Subject: 750 W AC servo motor for our feed axes

Hello,

We build feed and indexing axes for one large maker of packaging machines. Our agreement with them is renewed every year in price talks, where other axis suppliers bid for the same machines. The motor must therefore fit the mounts, plugs and amplifiers already in service. Its bearings and shaft seal must be standard sizes that several makers stock. We need 50,000 motors a year.

We need a 750 W AC servo motor with a keyed shaft and an absolute encoder. It gives 2.4 N m at 3,000 rpm, 8.4 N m at peak, and runs up to 6,000 rpm. The amplifier is three-phase, 200 V class, and supplies 4.8 A continuously and 17 A at peak. The axes start and stop all day, so rotor inertia must stay below 1.5 kg cm². The encoder must resolve 22 bits a turn and keep count of whole turns on the amplifier's battery.

The mount takes an 80 mm square flange with a 70 h7 pilot, 3 mm high, and four M6 screws on a 90 mm circle. The shaft is 19 h6 and stands 40 mm out, with a 6 x 6 x 25 key and an M5 thread 20 mm deep in its end. It carries 392 N across its tip and 147 N pushing it into the motor.

The power plug has three phases and earth, and is held by four M2 screws on a 12 x 20 mm rectangle. The nine-way encoder plug has two M2 screws, 8.2 and 13.2 mm apart on a diagonal. Both plugs leave on the same side.

Behind the mounting face we have 140 mm. On the plug side we have 60 mm from the shaft's centre, as delivered. Mass may be 3.2 kg.

The motor works in air up to 40 °C, is stored at -15 to 70 °C, and is washed down, so the case must meet IP65. Oil from our gearbox stands against the shaft end.

Regards,
Purchasing and Engineering, Axis Division

---

**What the numbers ask for**

2.4 N m at 3,000 rpm is 754 W. The amplifier's 4.8 A means at least 0.5 N m per ampere. Stations below are measured from the flange face, negative to the rear.

The side load sets the bearings. Their centres lie at -13 and -87.5, so 392 N at +40 puts 392 x 127.5 / 74.5 = 671 N on the front one and 279 N on the rear.

**1. Twelve wound teeth and ten poles, to stay short**

A distributed winding has crossing coil ends, about 18 mm at each end of the stack. Coils on single teeth, with their connection board and resin, take 5.5 mm in front and 7.8 mm behind. The difference of 23 mm would make the 123.5 mm body 146 mm long, over the limit.

The stack is 46 mm long with a 45 mm bore. Loaf-shaped N42SH magnets, 3.5 mm thick, put about 1.05 T across the 0.5 mm gap and the 0.2 mm band.
- Flux per pole: 2/π x 1.05 T x 643 mm² = 0.43 mWb.
- Linkage: 132 turns a phase x 0.933 x 0.43 mWb = 0.053 Wb.
- Torque at 4.8 A: 1.5 x 5 x 0.053 x 6.8 A peak = 2.7 N m.

Ferrite magnets, with about a third of the remanence, would give under 1 N m from the same rotor.

**2. A stator that opens out to be wound**

In a closed ring, a winding needle needs a lane of about 2.5 mm between coils. Here the coils end 0.7 mm apart. The lane would take 0.9 mm from each coil's 4 mm, about one layer of wire. So each sheet is a chain of twelve teeth, sheared from the slot floor to a hinge hole near the rim. The stack opens, is wound with 33 turns of 0.8 mm wire a tooth, and closes.

The wire runs at 4.8 / 0.503 = 9.5 A/mm², and the copper loses 3 x 4.8² x 0.55 Ω = 38 W when cold. That heat needs a solid path, so the winding is potted under vacuum in filled epoxy.

**3. A rotor light enough to index**

The core has ten flats for two rows of ten magnets, and ten lightening holes. Inertia in kg cm²: core 0.52, magnets 0.46, shaft 0.19, balance plates 0.09, bearing rings and the rest 0.08; in all 1.3.

At 6,000 rpm a magnet pulls outward with 5.7 g x 20 mm x 628² = 45 N. Glue holds it, and a wound glass band backs up the glue.

**4. Extruded frame between two cast brackets**

A cast pot would need draft: at 1° over 68.5 mm its bore tapers by 1.2 mm a side, all to be turned away. An extrusion has none, so the 6063-T6 frame is only 2.25 mm thick at its flats. Its relieved corners leave room for the mounting screws. The brackets hold bearings, seal and spigots, and need ribs and pockets, so they are die-cast in A380 and turned at their seats.

Four M4 x 90 screws tie the three together. At 1.2 N m each pulls about 1.2 / (0.2 x 0.004) = 1,500 N. The side load puts 279 N x 67.5 mm = 19 N m on the front joint, which asks about 265 N of a pair of screws 71 mm apart in height.

The stator is shrunk in, 0.06 to 0.18 mm tight. Aluminium outgrows steel, so the loosest fit lets go near 90 °C. A 2 mm dowel then carries the peak torque: 8.4 N m / 37.5 mm = 224 N, or 71 MPa in shear. The potting is bonded to the frame as well.

**5. Shaft and bearings**

A 6204 has the first standard bore that passes over the 19 mm shaft end. It locates the rotor, with a circlip on each ring. A 6202 floats at the rear, and a wave washer pushes it and the rotor forward with a nominal 210 N. The 147 N thrust must stay below that, or the encoder's air gap changes.

- Front bearing: 0.56 x 671 + 1.9 x 210 = 775 N. A rating of about 12.8 kN gives some 25,000 h at 3,000 rpm.
- Rear bearing: 0.56 x 279 + 1.7 x 210 = 513 N. Its rating of about 7.65 kN gives some 18,000 h, so it governs.
- C45 shaft at the circlip groove: 392 N x 46 mm / 673 mm³ = 27 MPa in bending. A notch factor of 4 makes that 108 MPa, against about 250 MPa in fatigue.

**6. An encoder on the motor's own bearings**

An encoder with its own bearings and coupling adds about 20 mm, and 143.5 mm is too long. So a glass disc sits on a hub on the shaft's rear stub. Its 1,024 lines are each split into 4,096, which makes 2²², or 22 bits. An LED in the moulded base shines through the disc onto a sensor on the board. A magnet in the hub gives the turn count, which the amplifier's battery keeps alive.

The price is accuracy under side load. The rear bearing can shift about 0.03 mm in its seat. That grows to 0.04 mm at the disc, which sits further back, and at the 14.5 mm track radius it reads as about 0.15°.

**7. Keeping water and gearbox oil out**

A 19 x 35 x 7 FKM lip seal sits in the pilot, its lip toward the oil. O-rings seal both frame spigots, the encoder cover and the power socket. The encoder socket is welded into its cover. All the tie and cover screws lie outside the O-rings.

**8. Plugs and leads**

The power socket's skirt is cast into the potting, together with its crimps. The phase leads of 0.5 mm² end on a ring-shaped board that joins the 24 coil ends in star. The earth pin stands 1 mm ahead of the others, and its lead ends on bare metal at the rear bracket. The encoder harness lies in a loop, so that its plug can be reached with the cover lifted. This plug and the board's header are a latched six-way pair rated for 105 °C. Between 88 and 100 °C is expected there, which is 3 to 15 °C too hot for a pair rated for 85 °C.

**How the pieces are made at 50,000 a year**

- Laminations: stamped from 0.5 mm electrical steel. The stator's joints are sheared in the same die.
- Brackets: die-cast, then turned, drilled and tapped; the rear one is painted with its earth seat masked.
- Frame: extruded, bored, milled for the socket, painted.
- Shaft: turned, hardened at the seal, ground at journals and hub seat in one setting.
- Insulators, sockets and cover: moulded in glass-filled PBT; encoder base in glass-filled PPS.
- Slot liners: die-cut PET film, creased hot.
- Contacts: headed from brass wire.
- Bought: bearings, seal, O-rings, circlips, shims, wave washer, magnets, code disc, LED, screws, key.

**Order of assembly**

1. Stack the stator, insulate and wind it, close the ring, fit the board.
2. Drop it into the hot frame, press in the dowel, fit the power socket, pot.
3. Press one balance plate and the core on the shaft; glue on the magnets; press on the second plate; band the magnets; fit the rear bearing.
4. Fit the front bearing with shim and circlip in its bracket, then the rotor and the shaft's circlip.
5. Guide the frame over the rotor, add the rear bracket, tighten the tie screws.
6. Fit oil seal, key and earth terminal.
7. Fit gap shim, hub and base; centre the disc, cure its glue, fit the board.
8. Plug in the harness, close the cover, add label and caps.

For service, a slot in the base lets a key reach the hub's set screw, so hub and disc come off as one.

**Check against the brief**

- 2.4 N m at 4.8 A: in doubt. 2.7 N m is estimated with cold magnets, before friction and iron loss. At 100 °C the magnets lose about a tenth, which leaves 2.4 N m, so the stack must be lengthened, then tested. Heating at 40 °C is to be tested too. The encoder board's connector is rated for 105 °C, and 88 to 100 °C is expected there. That leaves as little as 5 °C, so the heating test must measure the temperature at this connector.
- 8.4 N m at 17 A: about 9 N m estimated with saturation, but as little as 8.1 N m hot. The longer stack must cover this too; to be tested.
- 6,000 rpm: to be tested. The winding generates about 204 V between lines there, so the amplifier must weaken the field.
- Inertia: met, 1.3 against 1.5 kg cm².
- 22 bits and turn count: 1,024 x 4,096 gives the resolution, but the board's sensor and turn counter aren't in the model yet and must be added. The buyer must say whether the 0.15° above is allowed; if not, a second sensor opposite the first is needed.
- Side load of 392 N: met on shaft stress, 108 of 250 MPa; bearing life to be tested.
- Thrust of 147 N: in doubt. With all lengths at their worst the washer may give only 149 N. Its own force tolerance can use up those 2 N, so a stronger washer must be chosen, and the bearing lives worked out again with its force.
- Length: met, 123.5 of 140 mm. Plug side: met, 52.3 of 60 mm with the cap on.
- Mass: met, under 2.8 of 3.2 kg.
- Flange, shaft and plug screws: met as given, with both plugs on the same side.
- Plugs and amplifiers in service: not shown. The pin layouts and the encoder's data protocol must be asked of the buyer.
- Standard bearings: met, 6204 and 6202. Seal, 19 x 35 x 7 in FKM: stock at several makers is to be confirmed.
- IP65, gearbox oil and storage at -15 to 70 °C: to be tested.
- 50,000 a year: dies and moulds suit the repeated pieces, but cycle times for winding, potting and disc centring must be worked out.

design.py (build123d, millimetres) builds the pieces and their assembly, and ends with product, the parts list, where each made piece names the folder of its shop programs. Its other words: bodies: what moves as one, the first standing still; joins: how the copies of a body hold; joints: a tree, each at 0 in the pose drawn; loose: taken away before the rest moves; flexible: thin and springy; cables: drawn only; order: each copy with the way it comes from, and how far; show: about six seconds of the product at work; stands: false if it is held, hung or bolted down; mounted: what a wall, door or bench holds; in_place: wound, tied or threaded where it sits; yearly: how many are made in a year; spec: the ratings, loads, sizes and flows of such a product; drives: what moves each axis; tools: tool points with their payload; tolerances: datums, sizes and fits that matter, by piece. Part 1 of 3:

FILE: design.py
"""750 W AC servo motor: 80 mm flange, keyed shaft with oil seal, 22-bit absolute encoder.

Round pieces are built about their own z axis, which points to the shaft's tip, with y toward the sockets.
Stations (Z_...) are measured along that axis from the flange face.
"""

import math

from build123d import *


# Mounting faces: 80 flange with a 70 h7 pilot and four M6 holes on a 90 circle; 19 h6 shaft, key DIN 6885 A
FLANGE, FLANGE_T, FLANGE_R = 80, 8, 6
PILOT_D, PILOT_H = 70, 3
MOUNT_CIRCLE, MOUNT_HOLE = 90, 6.6
SHAFT_D, SHAFT_OUT = 19, 40
KEY_W, KEY_LEN, KEY_DEPTH, KEY_FROM_TIP, KEY_TIGHT = 6, 25, 3.5, 5, 0.03  # keyway P9
END_THREAD, END_DEPTH = 5, 20

# Body
BODY, RELIEF, RELIEF_R, BODY_EDGE = 79.5, 26, 7, 0.8  # square with its corners relieved for the mounting bolts
FRONT_LEN, FRAME_LEN, REAR_LEN, COVER_LEN = 20, 68.5, 9, 26
SCREW_NEAR, SCREW_FAR = 21.5, 35.5  # tie and cover screws, from the two centre lines
TIE_THREAD, TIE_HOLE, TIE_SEAT, TIE_NOTCH_R = 4, 4.5, 6.5, 4.5
TIE_LEN, TIE_THREAD_LEN, TIE_SINK, TIE_CORE = 90, 25, 6, 2.9  # tightened to 1.2 N m
SMALL_THREAD, SMALL_HOLE, SMALL_LEN, COVER_SCREW_LEN = 3, 3.4, 8, 12
LABEL, LABEL_T, LABEL_R, LABEL_GAP = 30, 0.1, 1, 0.5
PITCH = {2.5: 0.45, 3: 0.5, 4: 0.7, 5: 0.8}  # ISO metric coarse

Z_FRAME = -FRONT_LEN
Z_REAR = Z_FRAME - FRAME_LEN
Z_COVER = Z_REAR - REAR_LEN

# Die casting and moulding
STOCK, CAST_R, ROOT_R, WEB = 0.5, 1, 0.5, 3.5  # machining stock, fillets and walls of the brackets
SIDE_DRAFT, CORE_DRAFT, MOULD_DRAFT = 0.7, 2, 1  # degrees
LEAD = 0.5  # lead-in chamfers

# Spigots and their O-rings, which are squeezed radially by 23%, and by 25% under the moulded cover
FRONT_BORE, STATOR_D, COVER_BORE = 74, 75, 68
SPIGOT_LEN, SPIGOT_PLAY, SPIGOT_INSIDE, COVER_PLAY = 4, 0.03, 68.4, 0.2
GLAND = dict(cord=1.5, width=2, depth=1.15, land=0.6)
COVER_GLAND = dict(cord=2, width=2.5, depth=1.5, land=0.5)

# Bearings and shaft seal
FRONT_BEARING = dict(bore=20, outside=47, width=14, ring=28.6, corner=0.6)  # 6204
REAR_BEARING = dict(bore=15, outside=35, width=11, ring=21.4, corner=0.4)  # 6202
Z_FRONT_BEARING, Z_REAR_BEARING = -6, -82  # their front faces
JOURNAL_TIGHT = 0.005  # within k5, for bearings of C3 clearance
CREEP_GLAND = dict(cord=1.5, width=2, depth=1.25)  # its O-ring centres the floating rear ring, and keeps it from creeping
SEAL_OD, SEAL_W, SEAL_WEB_HOLE, SHOULDER_BORE, SHOULDER_STEP = 35, 7, 31, 41, 0.5
FRONT_BOSS_D, FRONT_BOSS_LEN, REAR_BOSS_D = 54.5, FRONT_LEN + SPIGOT_LEN, 41.5
BORE_CLIP = dict(groove=49.5, slot=1.85, t=1.75, lug=6.4, back=4.4, hole=2.5, gap=7.3)  # DIN 472, 47 x 1.75
SHAFT_CLIP = dict(groove=19, slot=1.3, t=1.2, lug=4, back=2.6, hole=2, gap=3.6)  # DIN 471, 20 x 1.2
SHIM_BORE, SHIM_T, SHIM_PLAY = 37, 0.3, 0.1  # DIN 988, picked from 0.1 to 0.5 so that the front bearing has no end play
WAVE_OD, WAVE_ID, WAVE_T, WAVE_HIGH, WAVE_FREE = 34.6, 27, 0.35, 1.7, 3.5
WAVE_TURNS, WAVE_FORCE = 3, 210  # it holds the rotor forward against the rated thrust, so that the code disc keeps its gap
WAVE_GAP, WAVE_END = 0.02, 30  # play between its turns, and the angle by which each end stops short
RIB_COUNT, RIB_T, FRONT_RIB_H, REAR_RIB_H = 8, 2.6, 12, 4  # ribs from each bearing boss to the wall
LOBE_SLANT, LOBE_TO, LOBE_BESIDE_SCREW, LOBE_WALL, FRONT_LOBE_R, REAR_LOBE_DEPTHS = 24, 24, 17.8, 1.8, 1.7, (3.5, 5.5)  # pockets in the lobes
POCKET_IN, POCKET_OUT, POCKET_FLOOR, POCKET_COUNT = 43, 65, -2, 4  # cored pockets inside the pilot

# Stator: a chain of 12 linked teeth, opened out to be wound in layers, and closed to a ring
# Each tooth has 33 turns of 0.8 wire, 0.88 over its enamel, in a room that holds 9 + 9 + 9 + 6 + 3; four coils in series a phase, in star.
TEETH, SHEET, LAYERS, END_LAYERS = 12, 0.5, 92, 6
STACK = SHEET * LAYERS
Z_STACK = -30
Z_STACK_END = Z_STACK - STACK
STATOR_BORE, SHRINK_FIT = 45, 0.1
TOOTH_W, TIP_AT, SLOT_FLOOR, SLOT_MOUTH, SLOT_R = 6.5, 23.4, 33.6, 2.2, 0.5
HINGE_HOLE, HINGE_WEB = 0.8, 0.6
END_TOOTH_W, END_FLOOR = 4.8, 34.9  # the sheets at both ends step back, for the insulators' skirts
DOWEL_D, DOWEL_LEN, DOWEL_TIGHT, DOWEL_NOTCH, DOWEL_NOTCH_FLOOR = 2, 4, 0.02, 2.1, 35.6
Z_DOWEL = Z_FRAME - LABEL_GAP - LABEL / 2  # it keys the stack to the frame, under the label
LINER_T, LINER_FLAP, LINER_SHORT, LINER_PLAY = 0.25, 3, 0.2, 0.05
INSULATOR_D, INSULATOR_T, TOOTH_CAP_R, INSULATOR_JOINT, SKIRT_PLAY = 72, 1, 0.9, 0.3, 0.1
COIL_IN, COIL_OUT, COIL_BUILD, COIL_GAP, COIL_PLAY, WIRE_D = 23.75, 32.2, 4, 0.7, 0.1, 0.8  # the liners' flaps lie in the gap
INNER_WALL_W, INNER_WALL_H, OUTER_WALL_T, OUTER_WALL_H = 11, 3.6, 1.2, 5.5
TAB_W, TAB_H, TAB_ASIDE = 3, 1.2, 3  # off centre, so that the board fits one side up
RING_BOARD_T, RING_BOARD_D, RING_BOARD_BORE, NOTCH_PLAY = 1.2, 67, 46, 0.2
COIL_PAD_AT, COIL_PAD_TURN, COIL_PAD_HOLE = 30, 7, 1.1
PHASE_PAD_AT, PHASE_PAD_TURNS, PHASE_PAD_HOLE = 25, (72, 90, 108), 1.3
Z_RING_BOARD = Z_STACK_END - OUTER_WALL_H - RING_BOARD_T
POTTING_COVER = 1.1  # resin over the board

# Rotor: 10 poles in two rows of loaf-shaped magnets, 0.5 from the stator
POLES, MAGNET_ROWS, CORE_FLAT, NIB_W, NIB_H = 10, 2, 18.3, 1, 0.8
MAGNET_W, MAGNET_T, MAGNET_CROWN, BAND_T = 10.4, 3.5, 14, 0.2
MAGNET_LEN = STACK / MAGNET_ROWS
CORE_BORE, CORE_TIGHT, LIGHTENING_AT, LIGHTENING_D = 22, 0.06, 14.6, 3.5
PLATE_D, PLATE_T = 41, 2
COLLAR_D, REAR_SHOULDER_D, NECK_D, NECK_HOLE = 26, 20, 14, 15
UNDERCUT_W, UNDERCUT_DEPTH = 1.5, 0.25
Z_JOURNAL, JOURNAL_RAMP = -3.2, 1  # the seal runs on the 19 end, which the bearing passes without touching

# Encoder: 1,024 lines, each split into 4,096, read across 0.5 of air in parallel light
ENCODER_PILOT, ENCODER_PILOT_H, ENCODER_RECESS = 20, 2, 61
LUG_AT, LUG_TURNS, LUG_D, LUG_T, BOSS_TOP = 26.5, (180, 315), 7, 2.5, -1
EARTH_TURN, EARTH_HOLE_TURN, EARTH_HOLE, EARTH_HOLE_EDGE, TAG_TURN = 0, 58, 6.5, 0.4, 110  # the hole passes the earth lead with its tag on
GROMMET_TIGHT, GROMMET_LEN = 0.8, 3
BASE_D, BASE_H, BASE_WALL, BASE_PLAY = 45.6, 13, 1.8, 0.4  # the base is set true to the disc within its play
ACCESS_W, ACCESS_TURN, ACCESS_FLOOR = 3, 135, 3.5  # slot in its wall
POST_AT, POST_TURNS, POST_D, POST_HOLE, POST_DEPTH = 20, (45, 200, 335), 4.9, 1.9, 9
PEG_TURNS, PEG_POST_D, PEG_D, PEG_H, PEG_HOLE = (70, 250), 4.2, 1.5, 1.4, 1.7
ENCODER_BOARD_D, BOARD_T, BOARD_HOLE, BOARD_SCREW, BOARD_SCREW_LEN = 46, 1.6, 2.6, 2.2, 9.5
TRACK_AT, LED_SEAT, LED_TOWER_D, LED_TOWER_H = 14.5, 3.7, 8, 7.8
LED_D, LED_FLANGE, LED_FLANGE_T, LED_LEN, LED_LENS_D, LED_LENS_H = 4.65, 5.4, 0.5, 5.8, 4, 1.2  # TO-46 can with a lens
LEG, LEG_PITCH, LEG_AT, LEG_HOLE = 0.5, 2.54, 19.6, 0.9
Z_STUB, STUB_LEN, STUB_DEPTH, STUB_FLAT, STUB_FLAT_LEN = -97.5, 6.5, 7.5, 0.5, 3
GAP_SHIM_T = 0.5  # DIN 988, picked from 0.1 to 1 so that the disc stands 0.5 +-0.1 from the sensor
Z_HUB = Z_STUB - GAP_SHIM_T
HUB_BORE, HUB_PLAY, SET_SCREW, SET_SCREW_LEN, SET_SCREW_AT = 8, 0.01, 2.5, 3, 5
HUB_D, HUB_FLANGE_D, HUB_FLANGE_T, HUB_WEB_AT, HUB_WEB_T, DISC_SEAT, HUB_LEN = 14, 19, 1.5, 6.7, 1.2, 10.1, 11.1
DISC_D, DISC_BORE, DISC_T, DISC_PLAY, GLUE = 33, 16, 1, 0.4, 0.2  # the disc is centred by its tracks, within its play
RING_MAGNET_D, RING_MAGNET_BORE, RING_MAGNET_T = 12, 6, 3
HEADER_AT, HEADER, HEADER_WAYS, HEADER_PITCH = (-6, 15), (10.8, 4.2, 4.3), 6, 1.25  # latched, side entry, rated for 105 deg C
PLUG, PLUG_IN, PLUG_TIGHT = (8.6, 5.8, 2.6), 3, 0.04
Z_ENCODER_BOARD = Z_COVER - BASE_H

# Encoder cover
COVER_D, COVER_FLANGE_T, COVER_WALL, COVER_EDGE_R = 73, 4.5, 2.2, 1
CORNER_OUT, CORNER_FROM = 24.8, 2.3  # the squared corner that carries the socket
CORNER_WALL, CORNER_POCKET, CORNER_SLOT = 1.9, 8, 2.6

# Power socket: U, V, W and earth
POWER_AT = (-78.8, 12.7)
POWER_PLATE, POWER_PLATE_T, POWER_INSERTS = (19, 27), 3.2, (12, 20)
INSERT_THREAD, INSERT_D, INSERT_LEN = 2, 3, 3  # for the screws of both plugs
POWER_COLLAR, POWER_COLLAR_R, POWER_FLOOR = (12.4, 17), 4, 4.7
POWER_KEY, POWER_KEY_DEPTH = (5.6, 1.6), 0.5
POWER_SHROUD, POWER_SHROUD_TOP, SHROUD_WALL, SHROUD_R = (7.8, 13.2), 10.2, 0.9, 1.2
POWER_CAP_RIM, POWER_CAP_ROOF, POWER_CAP_HIP = 11.1, 1.4, 2.4
MOUTH_LEAD, MOUTH_ANGLE = 0.4, 30  # lead-in of both shrouds
WINDOW, WINDOW_R, WINDOW_SHIFT, WINDOW_PLAY, HOLLOW_DEPTH = (9, 14.2), 3, -0.3, 0.1, 2.2
LINING_T, LINING_DEPTHS = 0.8, (2.1, 5.8)  # the skirt that lines the window, at its near and far end
ANCHOR, ANCHOR_PITCH, ANCHOR_AT = (2.6, 1.2), 4.2, -1.4  # openings in that skirt, which the resin fills
SOCKET_CORD, SOCKET_GROOVE_W, SOCKET_GROOVE_DEPTH, SOCKET_LAND, SOCKET_RING_BORE = 1, 1.3, 0.8, 0.5, 14.5
POWER_PINS, POWER_PIN_PITCH, POWER_PIN_TIGHT, EARTH_AHEAD = 4, (3, 2.9), 0.08, 1  # staggered; earth makes first and breaks last
POWER_PIN = dict(d=1.2, above=6.7, shank=1.4, shank_len=2.5, barrel=1.9, barrel_len=3.4, bore=1.1, bore_len=3)  # crimp contact for 0.5 mm2

# Encoder socket: nine places
SIGNAL_AT, SIGNAL_SEAT = (-111.4, -10.5), 35.7
SIGNAL_SHROUD, SIGNAL_SHROUD_TOP, SIGNAL_WALL, SIGNAL_FLOOR = (13.6, 18.6), 7.8, 1.2, 1.8
SIGNAL_SKIRT_LEN, SIGNAL_PLAY, WELD_LEN, WELD_BEAD = 2, 0.1, 1.2, 0.12  # ultrasonic shear joint
SIGNAL_INSERTS, SIGNAL_BOSS_D, SIGNAL_INSERT_HOLE = ((4.1, -6.6), (-4.1, 6.6)), 6, 4.5
SIGNAL_ROWS, SIGNAL_PIN_PITCH, SIGNAL_PIN_AT = 3, 2.4, 0.6
SIGNAL_PIN = dict(d=1, collar=1.4, collar_t=0.6, above=5.6, below=2.8)
SIGNAL_CAP_FROM, SIGNAL_CAP_RIM, SIGNAL_CAP_ROOF, SIGNAL_CAP_HIP = 1, 8.7, 2, 3.6
CAP_WALL, CAP_R, CAP_GRIP = 1, 1.5, 0.2

# Leads of 0.5 and 0.08 mm2 in thin-wall ETFE
LEAD_D, SIGNAL_LEAD_D, LEAD_BEND = 1.2, 0.7, 4.1

# Packing on the shaft
BAG_FROM, BAG_TO, BAG_T, BAG_SEAM, BAG_PLAY = 5, 53, 0.15, (15, 1), 0.04
RUBBER_AT, RUBBER_W, RUBBER_T = 24, 3.4, 2.4

# Standard parts: head diameter and height, washer diameter, thickness and width
PAN_HEADS = {2.2: (4.2, 1.8), 3: (5.6, 2.4), 4: (7, 2.6)}  # ISO 7045; the 2.2 is ISO 7049, the M4 is JIS B 1111
SPRING_WASHERS = {3: (6.2, 0.8, 1.3), 4: (7.6, 0.9, 1.5)}
TOOTHED_D, TOOTHED_ROOT, TOOTHED_T, TOOTHED_COUNT = 6, 4.6, 0.4, 6  # DIN 6797 A
TAG_RING, TAG_HOLE, TAG_T, TAG_LEN, TAG_BARREL, TAG_BARREL_LEN = 5.5, 3.2, 0.8, 12.5, 3.4, 5  # crimp ring terminal

LOW = (Align.CENTER, Align.CENTER, Align.MIN)
HIGH = (Align.CENTER, Align.CENTER, Align.MAX)


def polar(radius, degrees):
    return radius * math.cos(math.radians(degrees)), radius * math.sin(math.radians(degrees))


def turned(point, degrees):
    """A point of the plane, turned about the origin."""
    c, s = polar(1, degrees)
    return point[0] * c - point[1] * s, point[0] * s + point[1] * c


def lean(depth, degrees):
    """What a draft takes off a side over a depth."""
    return abs(depth) * math.tan(math.radians(degrees))


def grown(size, by):
    return size[0] + 2 * by, size[1] + 2 * by


TIE_POINTS = [turned((-SCREW_NEAR, SCREW_FAR), 90 * k) for k in range(4)]
COVER_POINTS = [turned((SCREW_NEAR, SCREW_FAR), 90 * k) for k in range(4)]
MOUNT_POINTS = [polar(MOUNT_CIRCLE / 2, 45 + 90 * k) for k in range(4)]
LUG_POINTS = [polar(LUG_AT, a) for a in LUG_TURNS]
EARTH_POINT, EARTH_HOLE_POINT = polar(LUG_AT, EARTH_TURN), polar(LUG_AT, EARTH_HOLE_TURN)
POST_POINTS = [polar(POST_AT, a) for a in POST_TURNS]
PEG_POINTS = [polar(POST_AT, a) for a in PEG_TURNS]
LED_POINT = (0, -TRACK_AT)
LEG_POINTS = [(side * LEG_PITCH / 2, -LEG_AT) for side in (-1, 1)]
COIL_PADS = [polar(COIL_PAD_AT, 360 / TEETH * k + side * COIL_PAD_TURN) for k in range(TEETH) for side in (-1, 1)]
PHASE_PADS = [polar(PHASE_PAD_AT, a) for a in PHASE_PAD_TURNS]
POWER_INSERT_POINTS = [(i * POWER_INSERTS[0] / 2, j * POWER_INSERTS[1] / 2) for i in (-1, 1) for j in (-1, 1)]
POWER_PIN_POINTS = [((k % 2 - 0.5) * POWER_PIN_PITCH[0], (k - (POWER_PINS - 1) / 2) * POWER_PIN_PITCH[1]) for k in range(POWER_PINS)]
POWER_PIN_SEATS = [(*at, HOLLOW_DEPTH + (EARTH_AHEAD if at == POWER_PIN_POINTS[-1] else 0)) for at in POWER_PIN_POINTS]
SIGNAL_PIN_POINTS = [tuple((k - (SIGNAL_ROWS - 1) / 2) * SIGNAL_PIN_PITCH for k in (i, j)) for i in range(SIGNAL_ROWS) for j in range(SIGNAL_ROWS)]


# ---- Sketches and features that several pieces share


def outline(points, plane=Plane.XY):
    """A polygon; a third number rounds that corner."""
    with BuildSketch(plane) as sketch:
        Polygon(*[p[:2] for p in points], align=None)
        for p in points:
            if len(p) > 2:
                fillet(sketch.vertices().sort_by_distance((*p[:2], 0))[0], p[2])
    return sketch.sketch


def half_section(points):
    """The (radius, z) outline of a round feature."""
    return outline(points, Plane.XZ)


def oblong(size, radius, at=(0, 0)):
    with BuildSketch() as sketch:
        with Locations(at):
            RectangleRounded(*size, radius)
    return sketch.sketch


def discs(diameter, points=((0, 0),)):
    with BuildSketch() as sketch:
        with Locations(*points):
            Circle(diameter / 2)
    return sketch.sketch


def drafted(sketch, z0, z1, degrees):
    """A sketch drawn from z0 to z1, narrowing by its draft."""
    way = Vector(0, 0, z1 - z0)
    faces = [face if face.normal_at().dot(way) > 0 else -face for face in (Pos(0, 0, z0) * sketch).faces()]
    return [Solid.extrude_taper(face, way, degrees) for face in faces]


def body_outline(size):
    """The square with relieved corners."""
    wall = RELIEF + min(size - BODY, 0) / 2
    with BuildSketch() as sketch:
        Rectangle(size, size)
        with GridLocations(2 * wall + size, 2 * wall + size, 2, 2):
            RectangleRounded(size, size, RELIEF_R, mode=Mode.SUBTRACT)
        fillet([v for v in sketch.vertices() if max(abs(v.X), abs(v.Y)) > size / 2 - 0.01], BODY_EDGE)
    return sketch.sketch


def tie_notches():
    """Room for the heads of the tie screws, open to the outside."""
    reach = 2 * TIE_NOTCH_R
    with BuildSketch() as sketch:
        with PolarLocations(0, 4):
            with Locations((-SCREW_NEAR + TIE_NOTCH_R - reach, SCREW_FAR - TIE_NOTCH_R + reach)):
                RectangleRounded(2 * reach, 2 * reach, TIE_NOTCH_R)
    return sketch.sketch


def drill_depth(thread, depth):
    """A blind thread's core hole goes three pitches deeper."""
    return depth + 3 * PITCH[thread]


def blind_thread(thread, depth):
    """A tapped hole from z = 0 downward, with its core hole."""
    with BuildPart() as hole:
        Cylinder(thread / 2, depth, align=HIGH)
        Cylinder((thread - PITCH[thread]) / 2, drill_depth(thread, depth), align=HIGH)
    return hole.part


def cored(sketch, mouth, floor, degrees):
    """Drafted pockets with rounded floors."""
    return [core.fillet(ROOT_R, core.edges().group_by(Axis.Z)[0 if floor < mouth else -1]) for core in drafted(sketch, mouth, floor, degrees)]


def ribbed_room(boss_d, boss_top, floor, rib_top):
    """The room between a bearing boss and a bracket's wall, crossed by ribs."""
    neck, wall, draft = boss_d / 2, SPIGOT_INSIDE / 2, lean(boss_top - floor, CORE_DRAFT)
    with BuildSketch() as ribs:
        with PolarLocations((neck + wall) / 2, RIB_COUNT):
            Rectangle(wall - neck + 2 * CAST_R, RIB_T + lean(rib_top - floor, CORE_DRAFT))
    with BuildPart() as room:
        revolve(Rot(0, 0, 180 / RIB_COUNT) * half_section([(neck, boss_top), (wall, boss_top), (wall - draft, floor, CAST_R), (neck + draft, floor, CAST_R)]), Axis.Z)
        add(drafted(ribs.sketch, floor, rib_top, CORE_DRAFT), mode=Mode.SUBTRACT)
        flanks = room.faces().filter_by(lambda face: face.geom_type in (GeomType.PLANE, GeomType.BSPLINE) and abs(face.normal_at().Z) < 0.5)
        fillet(flanks.edges().filter_by(lambda edge: abs(edge.center().Z - rib_top) > ROOT_R), ROOT_R)
    return room.part


def lobe_pockets(spigot, side, to, radius):
    """Pockets in a joint face, outside its spigot, in the four lobes on one hand."""
    clear, top, (s, c) = spigot / 2 + STOCK + LEAD / 2, BODY / 2 - LOBE_WALL, polar(1, 90 - LOBE_SLANT)
    pocket = outline([(side * x, y, radius) for x, y in (((clear - top * c) / s, top), (to, (clear - to * s) / c), (to, top))][::side])
    with BuildSketch() as sketch:
        with PolarLocations(0, 4):
            add(pocket)
    return sketch.sketch


def spigot_line(bore, play, root, way, gland=GLAND):
    """(radius, z) along a spigot with its O-ring groove, from the root to the tip."""
    r, floor, near, far = (bore - play) / 2, bore / 2 - gland["depth"], gland["land"], gland["land"] + gland["width"]
    steps = [(r, 0), (r, near), (floor, near), (floor, far), (r, far), (r, SPIGOT_LEN - LEAD), (r - LEAD, SPIGOT_LEN)]
    return [(x, root + way * z) for x, z in steps]


def groove_middle(gland):
    return gland["land"] + gland["width"] / 2


# ---- Housing


def front_casting():
    """The front bracket as it leaves the die; z = 0 is the flange face."""
    top, boss, floor = PILOT_H + STOCK, -FRONT_BOSS_LEN - STOCK, POCKET_FLOOR - WEB
    bore, seal = FRONT_BEARING["outside"] / 2 - STOCK / 2, SEAL_OD / 2 - STOCK / 2
    seal_floor, hole = PILOT_H - SEAL_W + STOCK, SEAL_WEB_HOLE / 2 - STOCK / 2
    with BuildPart() as casting:
        add(drafted(oblong((FLANGE, FLANGE), FLANGE_R), STOCK, -FLANGE_T, SIDE_DRAFT))
        add(drafted(body_outline(FLANGE), STOCK, -FRONT_LEN - STOCK, SIDE_DRAFT))
        add(drafted(discs(PILOT_D + 2 * STOCK), STOCK, top, CORE_DRAFT))
        add(drafted(discs(FRONT_BORE + 2 * STOCK), -FRONT_LEN - STOCK, boss, CORE_DRAFT))
        # room round the bearing boss
        add(ribbed_room(FRONT_BOSS_D, boss, floor, floor - FRONT_RIB_H), mode=Mode.SUBTRACT)
        # cored seats of the bearing and the seal
        revolve(half_section([(0, boss), (bore, boss), (bore - lean(boss - floor, CORE_DRAFT), floor - 2 * STOCK), (hole - lean(WEB, CORE_DRAFT), floor - 2 * STOCK), (hole, seal_floor),
                              (seal - lean(SEAL_W, CORE_DRAFT), seal_floor), (seal, top), (0, top)]), Axis.Z, mode=Mode.SUBTRACT)
        # pockets between four ribs inside the pilot
        with BuildSketch(mode=Mode.PRIVATE) as pockets:
            Circle(POCKET_OUT / 2)
            Circle(POCKET_IN / 2, mode=Mode.SUBTRACT)
            with PolarLocations(0, POCKET_COUNT // 2, start_angle=45, angular_range=180):
                Rectangle(PILOT_D, WEB, mode=Mode.SUBTRACT)
            fillet(pockets.vertices(), 2 * CAST_R)
        add(cored(pockets.sketch, top, POCKET_FLOOR, 2 * CORE_DRAFT), mode=Mode.SUBTRACT)
        add(drafted(discs(MOUNT_HOLE - STOCK, MOUNT_POINTS), -FLANGE_T, STOCK, CORE_DRAFT), mode=Mode.SUBTRACT)
        # all eight lobes are cored, those of the tie screws from both sides
        add(drafted(discs(TIE_HOLE - STOCK, TIE_POINTS), -FRONT_LEN - STOCK, TIE_SINK - FRONT_LEN - STOCK, CORE_DRAFT), mode=Mode.SUBTRACT)
        for start in (TIE_SINK - FRONT_LEN - STOCK, STOCK):
            add(drafted(discs(TIE_CORE, TIE_POINTS), start, 1 - FLANGE_T, CORE_DRAFT / 2), mode=Mode.SUBTRACT)
        for side, to in ((1, LOBE_TO), (-1, LOBE_BESIDE_SCREW)):
            add([core.mirror(Plane.XY) for core in cored(lobe_pockets(FRONT_BORE, side, to, FRONT_LOBE_R), FRONT_LEN + STOCK, -floor, CORE_DRAFT)], mode=Mode.SUBTRACT)
    return casting.part


Z_COLLAR = Z_FRONT_BEARING - FRONT_BEARING["width"]
Z_CLIP_FLANK = Z_COLLAR - SHIM_T - BORE_CLIP["t"]


def make_front_bracket():
    far, bore, seal_floor = FLANGE, FRONT_BEARING["outside"] / 2, PILOT_H - SEAL_W
    clip, step = Z_CLIP_FLANK + BORE_CLIP["slot"], Z_FRONT_BEARING + SHOULDER_STEP
    past = 2 * STOCK
    with BuildPart() as bracket:
        add(front_casting())
        # flange face and pilot, then the seats of the seal and the bearing, then the spigot: all turned
        revolve(half_section([
            (far, 0), (PILOT_D / 2, 0), (PILOT_D / 2, PILOT_H - LEAD), (PILOT_D / 2 - LEAD, PILOT_H),
            (SEAL_OD / 2 + LEAD, PILOT_H), (SEAL_OD / 2, PILOT_H - LEAD), (SEAL_OD / 2, seal_floor), (SEAL_WEB_HOLE / 2, seal_floor), (SEAL_WEB_HOLE / 2, step),
            (SHOULDER_BORE / 2, step), (SHOULDER_BORE / 2, Z_FRONT_BEARING), (bore, Z_FRONT_BEARING), (bore, clip),
            (BORE_CLIP["groove"] / 2, clip), (BORE_CLIP["groove"] / 2, clip - BORE_CLIP["slot"]), (bore, clip - BORE_CLIP["slot"]),
            (bore, LEAD - FRONT_BOSS_LEN), (bore + LEAD, -FRONT_BOSS_LEN),
            *spigot_line(FRONT_BORE, SPIGOT_PLAY, Z_FRAME, -1)[::-1], (far, Z_FRAME),
            (far, -FRONT_BOSS_LEN - past), (0, -FRONT_BOSS_LEN - past), (0, PILOT_H + past), (far, PILOT_H + past)]), Axis.Z, mode=Mode.SUBTRACT)
        with Locations(*MOUNT_POINTS):
            Cylinder(MOUNT_HOLE / 2, FLANGE_T, align=HIGH, mode=Mode.SUBTRACT)
        with Locations(*[(x, y, Z_FRAME) for x, y in TIE_POINTS]):
            Cylinder(TIE_THREAD / 2, FRONT_LEN, align=LOW, mode=Mode.SUBTRACT)
            Cylinder(TIE_HOLE / 2, TIE_SINK, align=LOW, mode=Mode.SUBTRACT)
    return bracket.part


def frame_line():
    """(radius, z) along the frame's bore; the stator stops on its step."""
    front, rear, step, ramp = FRONT_BORE / 2, STATOR_D / 2, Z_STACK - Z_FRAME, 1.6 * LEAD
    return [(front + LEAD, 0), (front, -ramp), (front, step), (rear, step), (rear, ramp - FRAME_LEN), (rear + LEAD, -FRAME_LEN)]


def window(by=0.0):
    """An outline round the frame's window for the power leads, that far outside it."""
    return oblong(grown(WINDOW, by), WINDOW_R + by, (WINDOW_SHIFT, 0))


def make_frame():
    """z = 0 is its front face."""
    top = Plane((POWER_AT[1], BODY / 2, POWER_AT[0] - Z_FRAME), x_dir=(0, 0, 1), z_dir=(0, 1, 0))
    with BuildPart() as frame:
        extrude(body_outline(BODY), amount=-FRAME_LEN)
        with Locations(*TIE_POINTS):
            Cylinder(TIE_HOLE / 2, FRAME_LEN, align=HIGH, mode=Mode.SUBTRACT)
        revolve(half_section([(0, 0), *frame_line(), (0, -FRAME_LEN)]), Axis.Z, mode=Mode.SUBTRACT)
        # window for the power socket's skirt, and the hole for the stator's dowel
        extrude(top * window(), amount=-BODY / 4, mode=Mode.SUBTRACT)
        with BuildSketch(Plane.YZ):
            with Locations((0, Z_DOWEL - Z_FRAME)):
                Circle((DOWEL_D - DOWEL_TIGHT) / 2)
        extrude(amount=-BODY, mode=Mode.SUBTRACT)
    return frame.part


REAR_SEAT_TOP = Z_REAR_BEARING - Z_REAR
REAR_SEAT_FLOOR = REAR_SEAT_TOP - REAR_BEARING["width"] - WAVE_HIGH
REAR_SEAT_MIDDLE = REAR_SEAT_TOP - REAR_BEARING["width"] / 2


def rear_casting():
    """The rear bracket as it leaves the die; z = 0 is the face that meets the frame."""
    back, tip, floor, boss = -REAR_LEN - STOCK, SPIGOT_LEN + STOCK, WEB - REAR_LEN, REAR_SEAT_TOP + STOCK
    bore, hole = REAR_BEARING["outside"] / 2 - STOCK / 2, NECK_HOLE / 2 - STOCK / 2
    pilot_end, seat_floor = back - ENCODER_PILOT_H, REAR_SEAT_FLOOR + STOCK
    with BuildPart() as casting:
        add(drafted(body_outline(BODY), STOCK, back, SIDE_DRAFT))
        add(drafted(tie_notches(), back, -TIE_SEAT, CORE_DRAFT), mode=Mode.SUBTRACT)
        # spigots for the frame, the cover and the encoder
        add(drafted(discs(STATOR_D + 2 * STOCK), STOCK, tip, CORE_DRAFT))
        add(drafted(discs(COVER_BORE + 2 * STOCK), back, back - SPIGOT_LEN, CORE_DRAFT))
        add(drafted(discs(ENCODER_RECESS - STOCK), back - SPIGOT_LEN, back, 2 * CORE_DRAFT), mode=Mode.SUBTRACT)
        add(drafted(discs(ENCODER_PILOT + 2 * STOCK), back, pilot_end, CORE_DRAFT))
        # room round the bearing boss, with bosses for the encoder's and the earth screws
        add(drafted(discs(REAR_BOSS_D + 2 * CAST_R), tip, boss, CORE_DRAFT))
        add(ribbed_room(REAR_BOSS_D, boss, floor, floor + REAR_RIB_H), mode=Mode.SUBTRACT)
        add(drafted(discs(LUG_D, [*LUG_POINTS, EARTH_POINT]), floor, BOSS_TOP, CORE_DRAFT))
        revolve(half_section([(0, boss), (bore, boss), (bore - lean(boss - seat_floor, CORE_DRAFT), seat_floor), (hole, seat_floor),
                              (hole - lean(pilot_end - seat_floor, 2 * CORE_DRAFT), pilot_end), (0, pilot_end)]), Axis.Z, mode=Mode.SUBTRACT)
        add(drafted(discs(TIE_HOLE - STOCK, TIE_POINTS), -TIE_SEAT, STOCK, 2 * CORE_DRAFT), mode=Mode.SUBTRACT)
        # the lobes are cored
        for side, to, depth in zip((1, -1), (LOBE_TO, LOBE_BESIDE_SCREW), REAR_LOBE_DEPTHS):
            add(cored(lobe_pockets(STATOR_D, side, to, CAST_R), STOCK, -depth, 2 * CORE_DRAFT), mode=Mode.SUBTRACT)
    return casting.part


def make_rear_bracket():
    far, bore, pilot, pilot_end = FLANGE, REAR_BEARING["outside"] / 2, ENCODER_PILOT / 2, -REAR_LEN - ENCODER_PILOT_H
    between, past = (SPIGOT_INSIDE + REAR_BOSS_D) / 4, 2 * STOCK
    with BuildPart() as bracket:
        add(rear_casting())
        # the frame's spigot, the bearing's seat, the encoder's seat and the cover's spigot: all turned
        revolve(half_section([
            (far, 0), *spigot_line(STATOR_D, SPIGOT_PLAY, 0, 1), (between, SPIGOT_LEN), (between, REAR_SEAT_TOP),
            (bore + LEAD, REAR_SEAT_TOP), (bore, REAR_SEAT_TOP - LEAD), (bore, REAR_SEAT_FLOOR), (NECK_HOLE / 2, REAR_SEAT_FLOOR), (NECK_HOLE / 2, pilot_end),
            (pilot - LEAD, pilot_end), (pilot, pilot_end + LEAD), (pilot, -REAR_LEN), (ENCODER_RECESS / 2, -REAR_LEN), (ENCODER_RECESS / 2, -REAR_LEN - SPIGOT_LEN),
            *spigot_line(COVER_BORE, COVER_PLAY, -REAR_LEN, -1, COVER_GLAND)[::-1], (far, -REAR_LEN),
            (far, -REAR_LEN - SPIGOT_LEN - past), (0, -REAR_LEN - SPIGOT_LEN - past), (0, REAR_SEAT_TOP + past), (far, REAR_SEAT_TOP + past)]), Axis.Z, mode=Mode.SUBTRACT)
        with Locations((0, 0, REAR_SEAT_MIDDLE)):
            Cylinder(bore + CREEP_GLAND["depth"], CREEP_GLAND["width"], mode=Mode.SUBTRACT)
        with Locations((*EARTH_HOLE_POINT, -REAR_LEN)):
            Cylinder(EARTH_HOLE / 2, REAR_LEN, align=LOW, mode=Mode.SUBTRACT)
            Cone(EARTH_HOLE / 2 + EARTH_HOLE_EDGE, EARTH_HOLE / 2, EARTH_HOLE_EDGE, align=LOW, mode=Mode.SUBTRACT)
        with Locations(*TIE_POINTS):
            Cylinder(TIE_HOLE / 2, TIE_SEAT, align=HIGH, mode=Mode.SUBTRACT)
        with Locations(*COVER_POINTS, *LUG_POINTS, EARTH_POINT):
            Cylinder(SMALL_THREAD / 2, REAR_LEN, align=HIGH, mode=Mode.SUBTRACT)
    return bracket.part


def cover_room():
    """The inside of the encoder cover."""
    floor, r = COVER_WALL - COVER_LEN, COVER_BORE / 2
    with BuildPart() as room:
        revolve(half_section([(0, 0), (r + LEAD, 0), (r, -LEAD), (r, -SPIGOT_LEN + 2 * LEAD), (r - lean(floor + SPIGOT_LEN, MOULD_DRAFT), floor, COVER_EDGE_R), (0, floor)]), Axis.Z)
    return room.part


def socket_opening(by=0.0):
    return oblong(grown(SIGNAL_SHROUD, SIGNAL_PLAY - SIGNAL_WALL + by), SHROUD_R + by)


def socket_pocket():
    """Seat and opening for the encoder socket, in the cover's squared corner."""
    seat = Plane((SIGNAL_AT[1], SIGNAL_SEAT, SIGNAL_AT[0] - Z_COVER), x_dir=(0, 0, 1), z_dir=(0, 1, 0))
    rise = COVER_D / 2 - SIGNAL_SEAT + LEAD
    with BuildPart() as pocket:
        add(drafted(oblong(grown(SIGNAL_SHROUD, SIGNAL_PLAY + lean(rise, MOULD_DRAFT)), SHROUD_R + SIGNAL_PLAY), rise, 0, MOULD_DRAFT))
        add(drafted(socket_opening(), 0, -SIGNAL_SEAT / 3, MOULD_DRAFT))
    return seat * pocket.part


def corner_core(width):
    """A section by which the cover's squared corner is cored out."""
    with BuildSketch() as sketch:
        with Locations((CORNER_WALL - CORNER_OUT, COVER_D / 2 - CORNER_WALL)):
            Rectangle(width, CORNER_OUT / 3, align=(Align.MIN, Align.MAX))
        Circle(COVER_BORE / 2 + CORNER_WALL, mode=Mode.SUBTRACT)
        fillet(sketch.vertices(), LEAD)
    return sketch.sketch


def make_encoder_cover():
    """z = 0 is the face that meets the rear bracket."""
    middle, clear = SIGNAL_AT[0] - Z_COVER, SIGNAL_SHROUD[0] / 2 - SIGNAL_WALL + CORNER_WALL
    with BuildPart() as cover:
        with BuildSketch(mode=Mode.PRIVATE) as drum:
            Circle(COVER_D / 2)
            Rectangle(CORNER_OUT, COVER_D / 2, align=(Align.MAX, Align.MIN))
            fillet(drum.vertices().sort_by_distance((-CORNER_OUT, COVER_D / 2, 0))[0], 1.5 * COVER_EDGE_R)
        add(drafted(drum.sketch, -CORNER_FROM, -COVER_LEN, SIDE_DRAFT))
        fillet(cover.faces().sort_by(Axis.Z)[0].edges(), COVER_EDGE_R)
        with BuildSketch(mode=Mode.PRIVATE) as flange:
            add(body_outline(BODY - 2 * lean(REAR_LEN, SIDE_DRAFT)))
            add(tie_notches(), mode=Mode.SUBTRACT)
        add(drafted(flange.sketch, 0, -COVER_FLANGE_T, SIDE_DRAFT))
        add(cover_room(), mode=Mode.SUBTRACT)
        add(socket_pocket(), mode=Mode.SUBTRACT)
        # the corner is cored from both ends, and beside the socket
        for width, short in ((CORNER_POCKET, clear), (CORNER_SLOT, CORNER_WALL)):
            (core,) = drafted(corner_core(width), 0, middle + short, MOULD_DRAFT)
            add([core, core.mirror(Plane.XY.offset(middle))], mode=Mode.SUBTRACT)
        with Locations(*COVER_POINTS):
            Cylinder(SMALL_HOLE / 2, COVER_FLANGE_T, align=HIGH, mode=Mode.SUBTRACT)
    return cover.part


def make_rating_label():
    with BuildPart() as label:
        extrude(oblong((LABEL, LABEL), LABEL_R), amount=LABEL_T)
    return label.part


# ---- Stator

HALF_PITCH = 180 / TEETH


def slot_root(floor, tooth):
    """Where a tooth of that width meets the floor of a slot that lies along x."""
    c, s = polar(1, HALF_PITCH)
    return floor, (floor * s - tooth / 2) / c


def slot_tip(at, mouth):
    """Where the back of a tooth's tip, that far from the axis, meets the side of a slot's mouth."""
    c, s = polar(1, HALF_PITCH)
    return (at - s * mouth / 2) / c, mouth / 2


def on_tooth(point):
    """A point of a slot that lies along x, seen from the next tooth laid along x; or the other way round."""
    return turned((point[0], -point[1]), HALF_PITCH)


def both_sides(side):
    return [(x, -y, *r) for x, y, *r in side] + side[::-1]


def slot_points():
    return both_sides([(STATOR_BORE / 2 - 1, SLOT_MOUTH / 2, SLOT_R), (*slot_tip(TIP_AT, SLOT_MOUTH), SLOT_R / 2),
                       (*on_tooth((TIP_AT, TOOTH_W / 2)), SLOT_R), (*slot_root(SLOT_FLOOR, TOOTH_W), SLOT_R)])


def end_slot_points():
    return both_sides([(*slot_root(STATOR_BORE / 2 - 2, END_TOOTH_W), SLOT_R), (*slot_root(END_FLOOR, END_TOOTH_W), SLOT_R)])


def dowel_notch_points():
    return both_sides([(-STATOR_D / 2 - SHEET, DOWEL_NOTCH / 2, SLOT_R / 2), (-DOWEL_NOTCH_FLOOR, DOWEL_NOTCH / 2, SLOT_R / 2)])


HINGE_AT = (STATOR_D + SHRINK_FIT - HINGE_HOLE) / 2 - HINGE_WEB


def linked_teeth(slot_outline):
    """Drawn closed. The yoke is sheared from each slot's floor to a hinge hole, by cuts of no width; one hole is open to the rim, and there the chain ends."""
    slot, notch = outline(slot_outline), outline(dowel_notch_points())
    with BuildPart() as lamination:
        with BuildSketch():
            Circle((STATOR_D + SHRINK_FIT) / 2)
            Circle(STATOR_BORE / 2, mode=Mode.SUBTRACT)
            with PolarLocations(0, TEETH, start_angle=HALF_PITCH):
                add(slot, mode=Mode.SUBTRACT)
            with PolarLocations(HINGE_AT, TEETH, start_angle=HALF_PITCH):
                Circle(HINGE_HOLE / 2, mode=Mode.SUBTRACT)
            SlotCenterPoint(polar(STATOR_D / 2, HALF_PITCH), polar(HINGE_AT, HALF_PITCH), HINGE_HOLE, mode=Mode.SUBTRACT)
            add(notch, mode=Mode.SUBTRACT)
        extrude(amount=SHEET)
    return lamination.part


def make_stator_lamination():
    return linked_teeth(slot_points())


def make_end_lamination():
    return linked_teeth(end_slot_points())


LINER_LEN = STACK - 2 * LINER_SHORT


def liner_points():
    """The liner's outside: a flap, the back of the tooth's tip, its flank, the slot's floor, and a second flap."""
    tip = slot_tip(TIP_AT, 2 * LINER_PLAY)
    return [on_tooth((tip[0] + LINER_FLAP, LINER_PLAY)), on_tooth(tip), (TIP_AT, TOOTH_W / 2), on_tooth(slot_root(SLOT_FLOOR, TOOTH_W)),
            on_tooth((SLOT_FLOOR, LINER_PLAY)), on_tooth((SLOT_FLOOR - LINER_FLAP, LINER_PLAY))]


def make_slot_liner():
    """Film round one side of a coil. It laps 2.7 over each insulator's skirt, and its flaps are folded over the wire; z = 0 is its middle."""
    with BuildPart() as liner:
        with BuildSketch():
            with BuildLine():
                FilletPolyline(*liner_points(), radius=SLOT_R)
                offset(amount=LINER_T, side=Side.LEFT)
            make_face()
        extrude(amount=LINER_LEN / 2, both=True)
    return liner.part


WALL_IN = COIL_OUT + COIL_PLAY


def sector(inner, outer):
    """One insulator's share of the ring, between two distances along its tooth."""
    return outline(both_sides([on_tooth(slot_tip(at, INSULATOR_JOINT)) for at in (inner, outer)]))


def make_insulator():
    """Covers one end of the tooth that lies along x; z = 0 lies on the steel, and its two skirts reach into the slots."""
    half, first, inner = TOOTH_W / 2 + LINER_T, STATOR_BORE / 2 + SKIRT_PLAY, COIL_IN - COIL_PLAY
    tooth, floor, joint = END_TOOTH_W + SKIRT_PLAY, END_FLOOR - SKIRT_PLAY, INSULATOR_JOINT / 2
    skirt = outline([(first, tooth / 2), (*on_tooth(slot_root(floor, tooth)), SLOT_R), on_tooth((floor, joint)), on_tooth((SLOT_FLOOR, joint)),
                     (*on_tooth(slot_root(SLOT_FLOOR, TOOTH_W)), SLOT_R), (TIP_AT, TOOTH_W / 2, SLOT_R), on_tooth(slot_tip(TIP_AT, SLOT_MOUTH)), on_tooth(slot_tip(first, SLOT_MOUTH))])
    with BuildPart() as insulator:
        extrude(skirt, amount=END_LAYERS * SHEET - SKIRT_PLAY, dir=(0, 0, -1))
        mirror(about=Plane.XZ)
        extrude(outline([(-half, 0), (half, 0), (half, INSULATOR_T, TOOTH_CAP_R), (-half, INSULATOR_T, TOOTH_CAP_R)], Plane.YZ.offset(inner - LEAD)), amount=WALL_IN - inner + 2 * LEAD)
        add(drafted(oblong((inner - first, INNER_WALL_W), LEAD / 2, ((inner + first) / 2, 0)), 0, INNER_WALL_H, MOULD_DRAFT / 2))
        add(drafted(sector(WALL_IN, WALL_IN + OUTER_WALL_T), 0, OUTER_WALL_H, MOULD_DRAFT / 2))
        extrude(sector(WALL_IN + LEAD, STATOR_D / 2) & discs(INSULATOR_D), amount=INSULATOR_T, dir=(0, 0, 1))
        with Locations((WALL_IN + OUTER_WALL_T / 2, TAB_ASIDE, OUTER_WALL_H)):
            Box(OUTER_WALL_T - 2 * COIL_PLAY, TAB_W, TAB_H, align=LOW)
    return insulator.part


COIL_WINDOW = (TOOTH_W + 2 * LINER_T + COIL_PLAY, STACK + 2 * INSULATOR_T)
COIL_FULL_AT = (COIL_WINDOW[0] / 2 + COIL_BUILD + COIL_GAP / 2 / polar(1, HALF_PITCH)[0]) / lean(1, HALF_PITCH)


def coil_build(at):
    """How thick the coil is wound, at that distance from the axis."""
    return COIL_BUILD - lean(max(COIL_FULL_AT - at, 0), HALF_PITCH)


def coil_hull(inner, outer):
    with BuildPart() as hull:
        for at in (inner, COIL_FULL_AT, outer):
            with BuildSketch(Plane.YZ.offset(at)):
                RectangleRounded(*grown(COIL_WINDOW, coil_build(at)), TOOTH_CAP_R + coil_build(at))
        loft(ruled=True)
    return hull.part


def make_coil():
    """On the tooth that lies along x; z = 0 is the middle of the stack."""
    with BuildPart() as coil:
        add(coil_hull(COIL_IN, COIL_OUT))
        extrude(Plane.YZ * oblong(COIL_WINDOW, TOOTH_CAP_R), amount=2 * COIL_OUT, mode=Mode.SUBTRACT)
    return coil.part


def ring_board_outline():
    with BuildSketch() as sketch:
        Circle(RING_BOARD_D / 2)
        Circle(RING_BOARD_BORE / 2, mode=Mode.SUBTRACT)
        with PolarLocations(0, TEETH):
            with Locations((WALL_IN - 2 * NOTCH_PLAY + TAB_W / 2, -TAB_ASIDE)):
                RectangleRounded(TAB_W, TAB_W + 2 * NOTCH_PLAY, LEAD, mode=Mode.SUBTRACT)
    return sketch.sketch


def make_connection_board():
    with BuildPart() as board:
        extrude(ring_board_outline(), amount=RING_BOARD_T)
        with Locations(*COIL_PADS):
            Hole(COIL_PAD_HOLE / 2)
        with Locations(*PHASE_PADS):
            Hole(PHASE_PAD_HOLE / 2)
    return board.part


TOOTH_PLACES = [Location((0, 0, Z_STACK - STACK / 2), (0, 0, 2 * HALF_PITCH * k)) for k in range(TEETH)]
LINER_PLACES = [tooth * Rot(over, 0, 0) for over in (0, 180) for tooth in TOOTH_PLACES]
INSULATOR_PLACES = [end * Pos(0, 0, STACK / 2) for end in LINER_PLACES]


def make_potting():
    """Resin that is cast under vacuum round a mandrel, in the frame; z = 0 lies in the flange face.

    It buries the coil ends and the board, and rises into the power socket, where it buries the crimps and locks the skirt."""
    front, back = Z_STACK + OUTER_WALL_H, Z_RING_BOARD - POTTING_COVER
    top = Plane((POWER_AT[1], BODY / 2, POWER_AT[0]), x_dir=(0, 0, 1), z_dir=(0, 1, 0))
    insulator, board, hull, core = make_insulator(), ring_board_outline(), coil_hull(COIL_IN - 2 * COIL_PLAY, WALL_IN + COIL_PLAY), socket_resin()
    mouth = outline(both_sides([(STATOR_BORE / 2 - 1, SLOT_MOUTH / 2), slot_tip(TIP_AT, SLOT_MOUTH), slot_tip(TIP_AT, 2 * LINER_PLAY)]))
    with BuildPart() as potting:
        add(top * core)
        with Locations((0, 0, Z_STACK_END)):
            Cylinder((STATOR_D + SHRINK_FIT) / 2, STACK, align=LOW, mode=Mode.SUBTRACT)
            Cylinder(STATOR_D / 2, Z_STACK_END - back, align=HIGH)
        with Locations((0, 0, Z_STACK)):
            Cylinder(FRONT_BORE / 2, OUTER_WALL_H, align=LOW)
        # in each slot only the resin in its mouth is drawn, and the leads have no channels
        with BuildSketch(Plane.XY.offset(Z_STACK_END)):
            with PolarLocations(0, TEETH, start_angle=HALF_PITCH):
                add(mouth)
        extrude(amount=STACK)
        with Locations((0, 0, back)):
            Cylinder(STATOR_BORE / 2, front - back, align=LOW, mode=Mode.SUBTRACT)
        add([place * insulator for place in INSULATOR_PLACES], mode=Mode.SUBTRACT)
        add([place * hull for place in TOOTH_PLACES], mode=Mode.SUBTRACT)
        extrude(Pos(0, 0, Z_RING_BOARD) * board, amount=RING_BOARD_T, mode=Mode.SUBTRACT)
    return potting.part


# ---- Rotor but for the shaft's end

Z_CORE_SEAT = Z_STACK + PLATE_T
Z_CORE_SEAT_END = Z_STACK_END - PLATE_T - 3 * LEAD
Z_NECK = Z_REAR_BEARING - REAR_BEARING["width"] - 2 * LEAD
Z_SHAFT_END = Z_STUB - STUB_LEN
Z_KEY = SHAFT_OUT - KEY_FROM_TIP - KEY_LEN / 2
FRONT_JOURNAL = FRONT_BEARING["bore"] + JOURNAL_TIGHT
REAR_JOURNAL = REAR_BEARING["bore"] + JOURNAL_TIGHT
CORE_SEAT = CORE_BORE + CORE_TIGHT
STUB_D = HUB_BORE - HUB_PLAY
# (floor diameter, z of the rear flank, width): the circlip's groove, and an undercut at each ground shoulder
SHAFT_GROOVES = [(SHAFT_CLIP["groove"], Z_FRONT_BEARING, SHAFT_CLIP["slot"]),
                 (FRONT_BEARING["bore"] - 2 * UNDERCUT_DEPTH, Z_COLLAR, UNDERCUT_W),
                 (REAR_BEARING["bore"] - 2 * UNDERCUT_DEPTH, Z_REAR_BEARING - UNDERCUT_W, UNDERCUT_W),
                 (HUB_BORE - 2 * UNDERCUT_DEPTH, Z_STUB - UNDERCUT_W, UNDERCUT_W)]

def shaft_front_line(stock=0.0):
    """(radius, z) from the tip to the collar, with stock on what is ground."""
    end, journal, collar = SHAFT_D / 2 + stock, FRONT_JOURNAL / 2 + stock, COLLAR_D / 2
    return [(SHAFT_D / 2 - LEAD, SHAFT_OUT), (end, SHAFT_OUT - LEAD - stock), (end, Z_JOURNAL + JOURNAL_RAMP), (journal, Z_JOURNAL), (journal, Z_COLLAR), (collar - LEAD, Z_COLLAR), (collar, Z_COLLAR - LEAD)]


def shaft_rear_line(stock=0.0):
    """(radius, z) from the encoder's end to the collar, with stock on what is ground."""
    stub, neck, journal = STUB_D / 2 + stock, NECK_D / 2, REAR_JOURNAL / 2 + stock
    shoulder, seat, collar = REAR_SHOULDER_D / 2, CORE_SEAT / 2, COLLAR_D / 2
    return [(STUB_D / 2 - LEAD, Z_SHAFT_END), (stub, Z_SHAFT_END + LEAD + stock), (stub, Z_STUB), (neck - LEAD, Z_STUB), (neck, Z_STUB + LEAD), (neck, Z_NECK), (journal, Z_NECK + 2 * LEAD),
            (journal, Z_REAR_BEARING), (shoulder - LEAD, Z_REAR_BEARING), (shoulder, Z_REAR_BEARING + LEAD), (shoulder, Z_CORE_SEAT_END), (seat, Z_CORE_SEAT_END + 3 * LEAD),
            (seat, Z_CORE_SEAT), (collar - LEAD, Z_CORE_SEAT), (collar, Z_CORE_SEAT + LEAD)]


def make_shaft():
    """z = 0 lies in the flange face."""
    with BuildPart() as shaft:
        revolve(half_section([(0, Z_SHAFT_END), *shaft_rear_line(), *shaft_front_line()[::-1], (0, SHAFT_OUT)]), Axis.Z)
        for floor, z, width in SHAFT_GROOVES:
            revolve(half_section([(floor / 2, z), (COLLAR_D, z), (COLLAR_D, z + width), (floor / 2, z + width)]), Axis.Z, mode=Mode.SUBTRACT)
        with BuildSketch(Plane.XZ.offset(SHAFT_D / 2 - KEY_DEPTH)):
            with Locations((0, Z_KEY)):
                SlotOverall(KEY_LEN, KEY_W - KEY_TIGHT, rotation=90)
        extrude(amount=KEY_W, mode=Mode.SUBTRACT)
        # flat for the encoder hub's set screw, in line with the keyway
        with Locations((0, STUB_FLAT - HUB_BORE / 2, Z_SHAFT_END)):
            Box(HUB_BORE, HUB_BORE, STUB_FLAT_LEN, align=(Align.CENTER, Align.MAX, Align.MIN), mode=Mode.SUBTRACT)
        add(Pos(0, 0, SHAFT_OUT) * blind_thread(END_THREAD, END_DEPTH), mode=Mode.SUBTRACT)
        add(Location((0, 0, Z_SHAFT_END), (180, 0, 0)) * blind_thread(SMALL_THREAD, STUB_DEPTH), mode=Mode.SUBTRACT)
    return shaft.part


def rotor_points():
    """Ten flats for the magnets, with a nib at each corner that spaces them."""
    half = 180 / POLES
    corner = CORE_FLAT / polar(1, half)[0]
    root, tip = corner - lean(NIB_W / 2, half), corner + NIB_H
    nib = [(root, -NIB_W / 2, SHEET / 2), (tip, -NIB_W / 2, 0.4 * NIB_W), (tip, NIB_W / 2, 0.4 * NIB_W), (root, NIB_W / 2, SHEET / 2)]
    return [(*turned(p, half * (2 * k + 1)), p[2]) for k in range(POLES) for p in nib]


def make_rotor_lamination():
    with BuildPart() as lamination:
        extrude(outline(rotor_points()), amount=SHEET)
        Hole(CORE_BORE / 2)
        with PolarLocations(LIGHTENING_AT, POLES):
            Hole(LIGHTENING_D / 2)
    return lamination.part


def make_balance_plate():
    with BuildPart() as plate:
        Cylinder(PLATE_D / 2, PLATE_T, align=LOW)
        Hole(CORE_BORE / 2)
    return plate.part


CROWN_AT = CORE_FLAT + MAGNET_T - MAGNET_CROWN


def make_magnet():
    with BuildPart() as magnet:
        with BuildSketch():
            with Locations((CORE_FLAT, 0)):
                Rectangle(2 * MAGNET_T, MAGNET_W, align=(Align.MIN, Align.CENTER))
            with Locations((CROWN_AT, 0)):
                Circle(MAGNET_CROWN, mode=Mode.INTERSECT)
        extrude(amount=MAGNET_LEN)
    return magnet.part


def make_magnet_band():
    """Glass tape, taut over the magnets' crowns."""
    def taut(radius):
        with BuildSketch() as sketch:
            RegularPolygon(CROWN_AT, POLES)
            offset(amount=radius)
        return sketch.sketch

    with BuildPart() as band:
        extrude(taut(MAGNET_CROWN + BAND_T), amount=STACK)
        extrude(taut(MAGNET_CROWN), amount=STACK, mode=Mode.SUBTRACT)
    return band.part


# ---- Encoder


def hub_outside_line():
    """(radius, z) from the face that meets the shim to the ring that the disc is glued round."""
    neck, flange, ring, under = HUB_D / 2, HUB_FLANGE_D / 2, (DISC_BORE - DISC_PLAY) / 2, HUB_FLANGE_T - DISC_SEAT
    edge = LEAD / 2
    return [(neck - edge, 0), (neck, -edge), (neck, under), (flange, under), (flange, -DISC_SEAT), (ring, -DISC_SEAT), (ring, edge - HUB_LEN), (ring - edge, -HUB_LEN)]


def make_encoder_hub():
    bore, pocket, web = HUB_BORE / 2, (RING_MAGNET_D + GLUE) / 2, -HUB_WEB_AT - HUB_WEB_T
    with BuildPart() as hub:
        revolve(half_section([(bore + LEAD, 0), *hub_outside_line(), (pocket + LEAD, -HUB_LEN), (pocket, LEAD - HUB_LEN), (pocket, web), (SMALL_HOLE / 2, web),
                              (SMALL_HOLE / 2, -HUB_WEB_AT), (bore, -HUB_WEB_AT), (bore, -LEAD)]), Axis.Z)
        with BuildSketch(Plane.XZ):
            with Locations((0, -SET_SCREW_AT)):
                Circle(SET_SCREW / 2)
        extrude(amount=HUB_D, mode=Mode.SUBTRACT)
    return hub.part


def make_code_disc():
    with BuildPart() as disc:
        Cylinder(DISC_D / 2, DISC_T, align=HIGH)
        Hole(DISC_BORE / 2)
    return disc.part


def make_ring_magnet():
    with BuildPart() as magnet:
        Cylinder(RING_MAGNET_D / 2, RING_MAGNET_T, align=LOW)
        Hole(RING_MAGNET_BORE / 2)
        fillet(magnet.edges().filter_by(GeomType.CIRCLE), 0.2)
    return magnet.part


def led_pocket():
    """The LED's seat in the encoder base, and the slot for its legs."""
    with BuildPart() as pocket:
        add(drafted(discs(LED_FLANGE + LEAD, [LED_POINT]), 0, -LED_SEAT, MOULD_DRAFT))
        add(drafted(discs(LED_D + 1.5 * GLUE, [LED_POINT]), -LED_SEAT, -LED_TOWER_H, MOULD_DRAFT / 2))
        add(drafted(oblong((LEG_PITCH + 3 * LEG, LEG_AT - TRACK_AT + 2), LEAD, (0, -(LEG_AT + TRACK_AT) / 2)), 0, -BASE_WALL, MOULD_DRAFT))
    return pocket.part


def make_encoder_base():
    """A cup that carries the LED under the disc and the board over it; z = 0 lies on the rear bracket."""
    inside = BASE_D - 2 * BASE_WALL
    with BuildPart() as base:
        add(drafted(discs(BASE_D), 0, -BASE_H, MOULD_DRAFT))
        with Locations(*[Rot(0, 0, a) * Pos(LUG_AT - LUG_D / 2, 0) for a in LUG_TURNS]):
            add(drafted(oblong((2 * LUG_D, LUG_D), LUG_D / 2 - LEAD / 2), 0, -LUG_T, MOULD_DRAFT))
        add(drafted(discs(inside), -BASE_H, -BASE_WALL, MOULD_DRAFT), mode=Mode.SUBTRACT)
        # a key reaches the hub's set screw through the wall, so that hub and disc come off as one
        access = Rot(0, 0, ACCESS_TURN) * oblong((4 * BASE_WALL, ACCESS_W), 2 * ROOT_R, (inside / 2, 0))
        add(cored(access, -BASE_H, -ACCESS_FLOOR, MOULD_DRAFT), mode=Mode.SUBTRACT)
        add(drafted(discs(POST_D, POST_POINTS), -BASE_WALL, -BASE_H, MOULD_DRAFT))
        add(drafted(discs(POST_HOLE, POST_POINTS), -BASE_H, POST_DEPTH - BASE_H, MOULD_DRAFT / 2), mode=Mode.SUBTRACT)
        # two pegs locate the board
        add(drafted(discs(PEG_POST_D, PEG_POINTS), -BASE_WALL, -BASE_H, MOULD_DRAFT))
        with Locations(*[(x, y, -BASE_H) for x, y in PEG_POINTS]):
            Cylinder(PEG_D / 2, PEG_H, align=HIGH)
        chamfer(base.edges().group_by(Axis.Z)[0], LEAD / 2)
        add(drafted(discs(LED_TOWER_D, [LED_POINT]), -BASE_WALL, -LED_TOWER_H, MOULD_DRAFT))
        add(led_pocket(), mode=Mode.SUBTRACT)
        Hole((ENCODER_PILOT + BASE_PLAY) / 2)
        Cone((ENCODER_PILOT + BASE_PLAY) / 2, (ENCODER_PILOT + BASE_PLAY) / 2 + LEAD, LEAD, align=HIGH, mode=Mode.SUBTRACT)
        with Locations(*LUG_POINTS):
            Hole(SMALL_HOLE / 2)
    return base.part
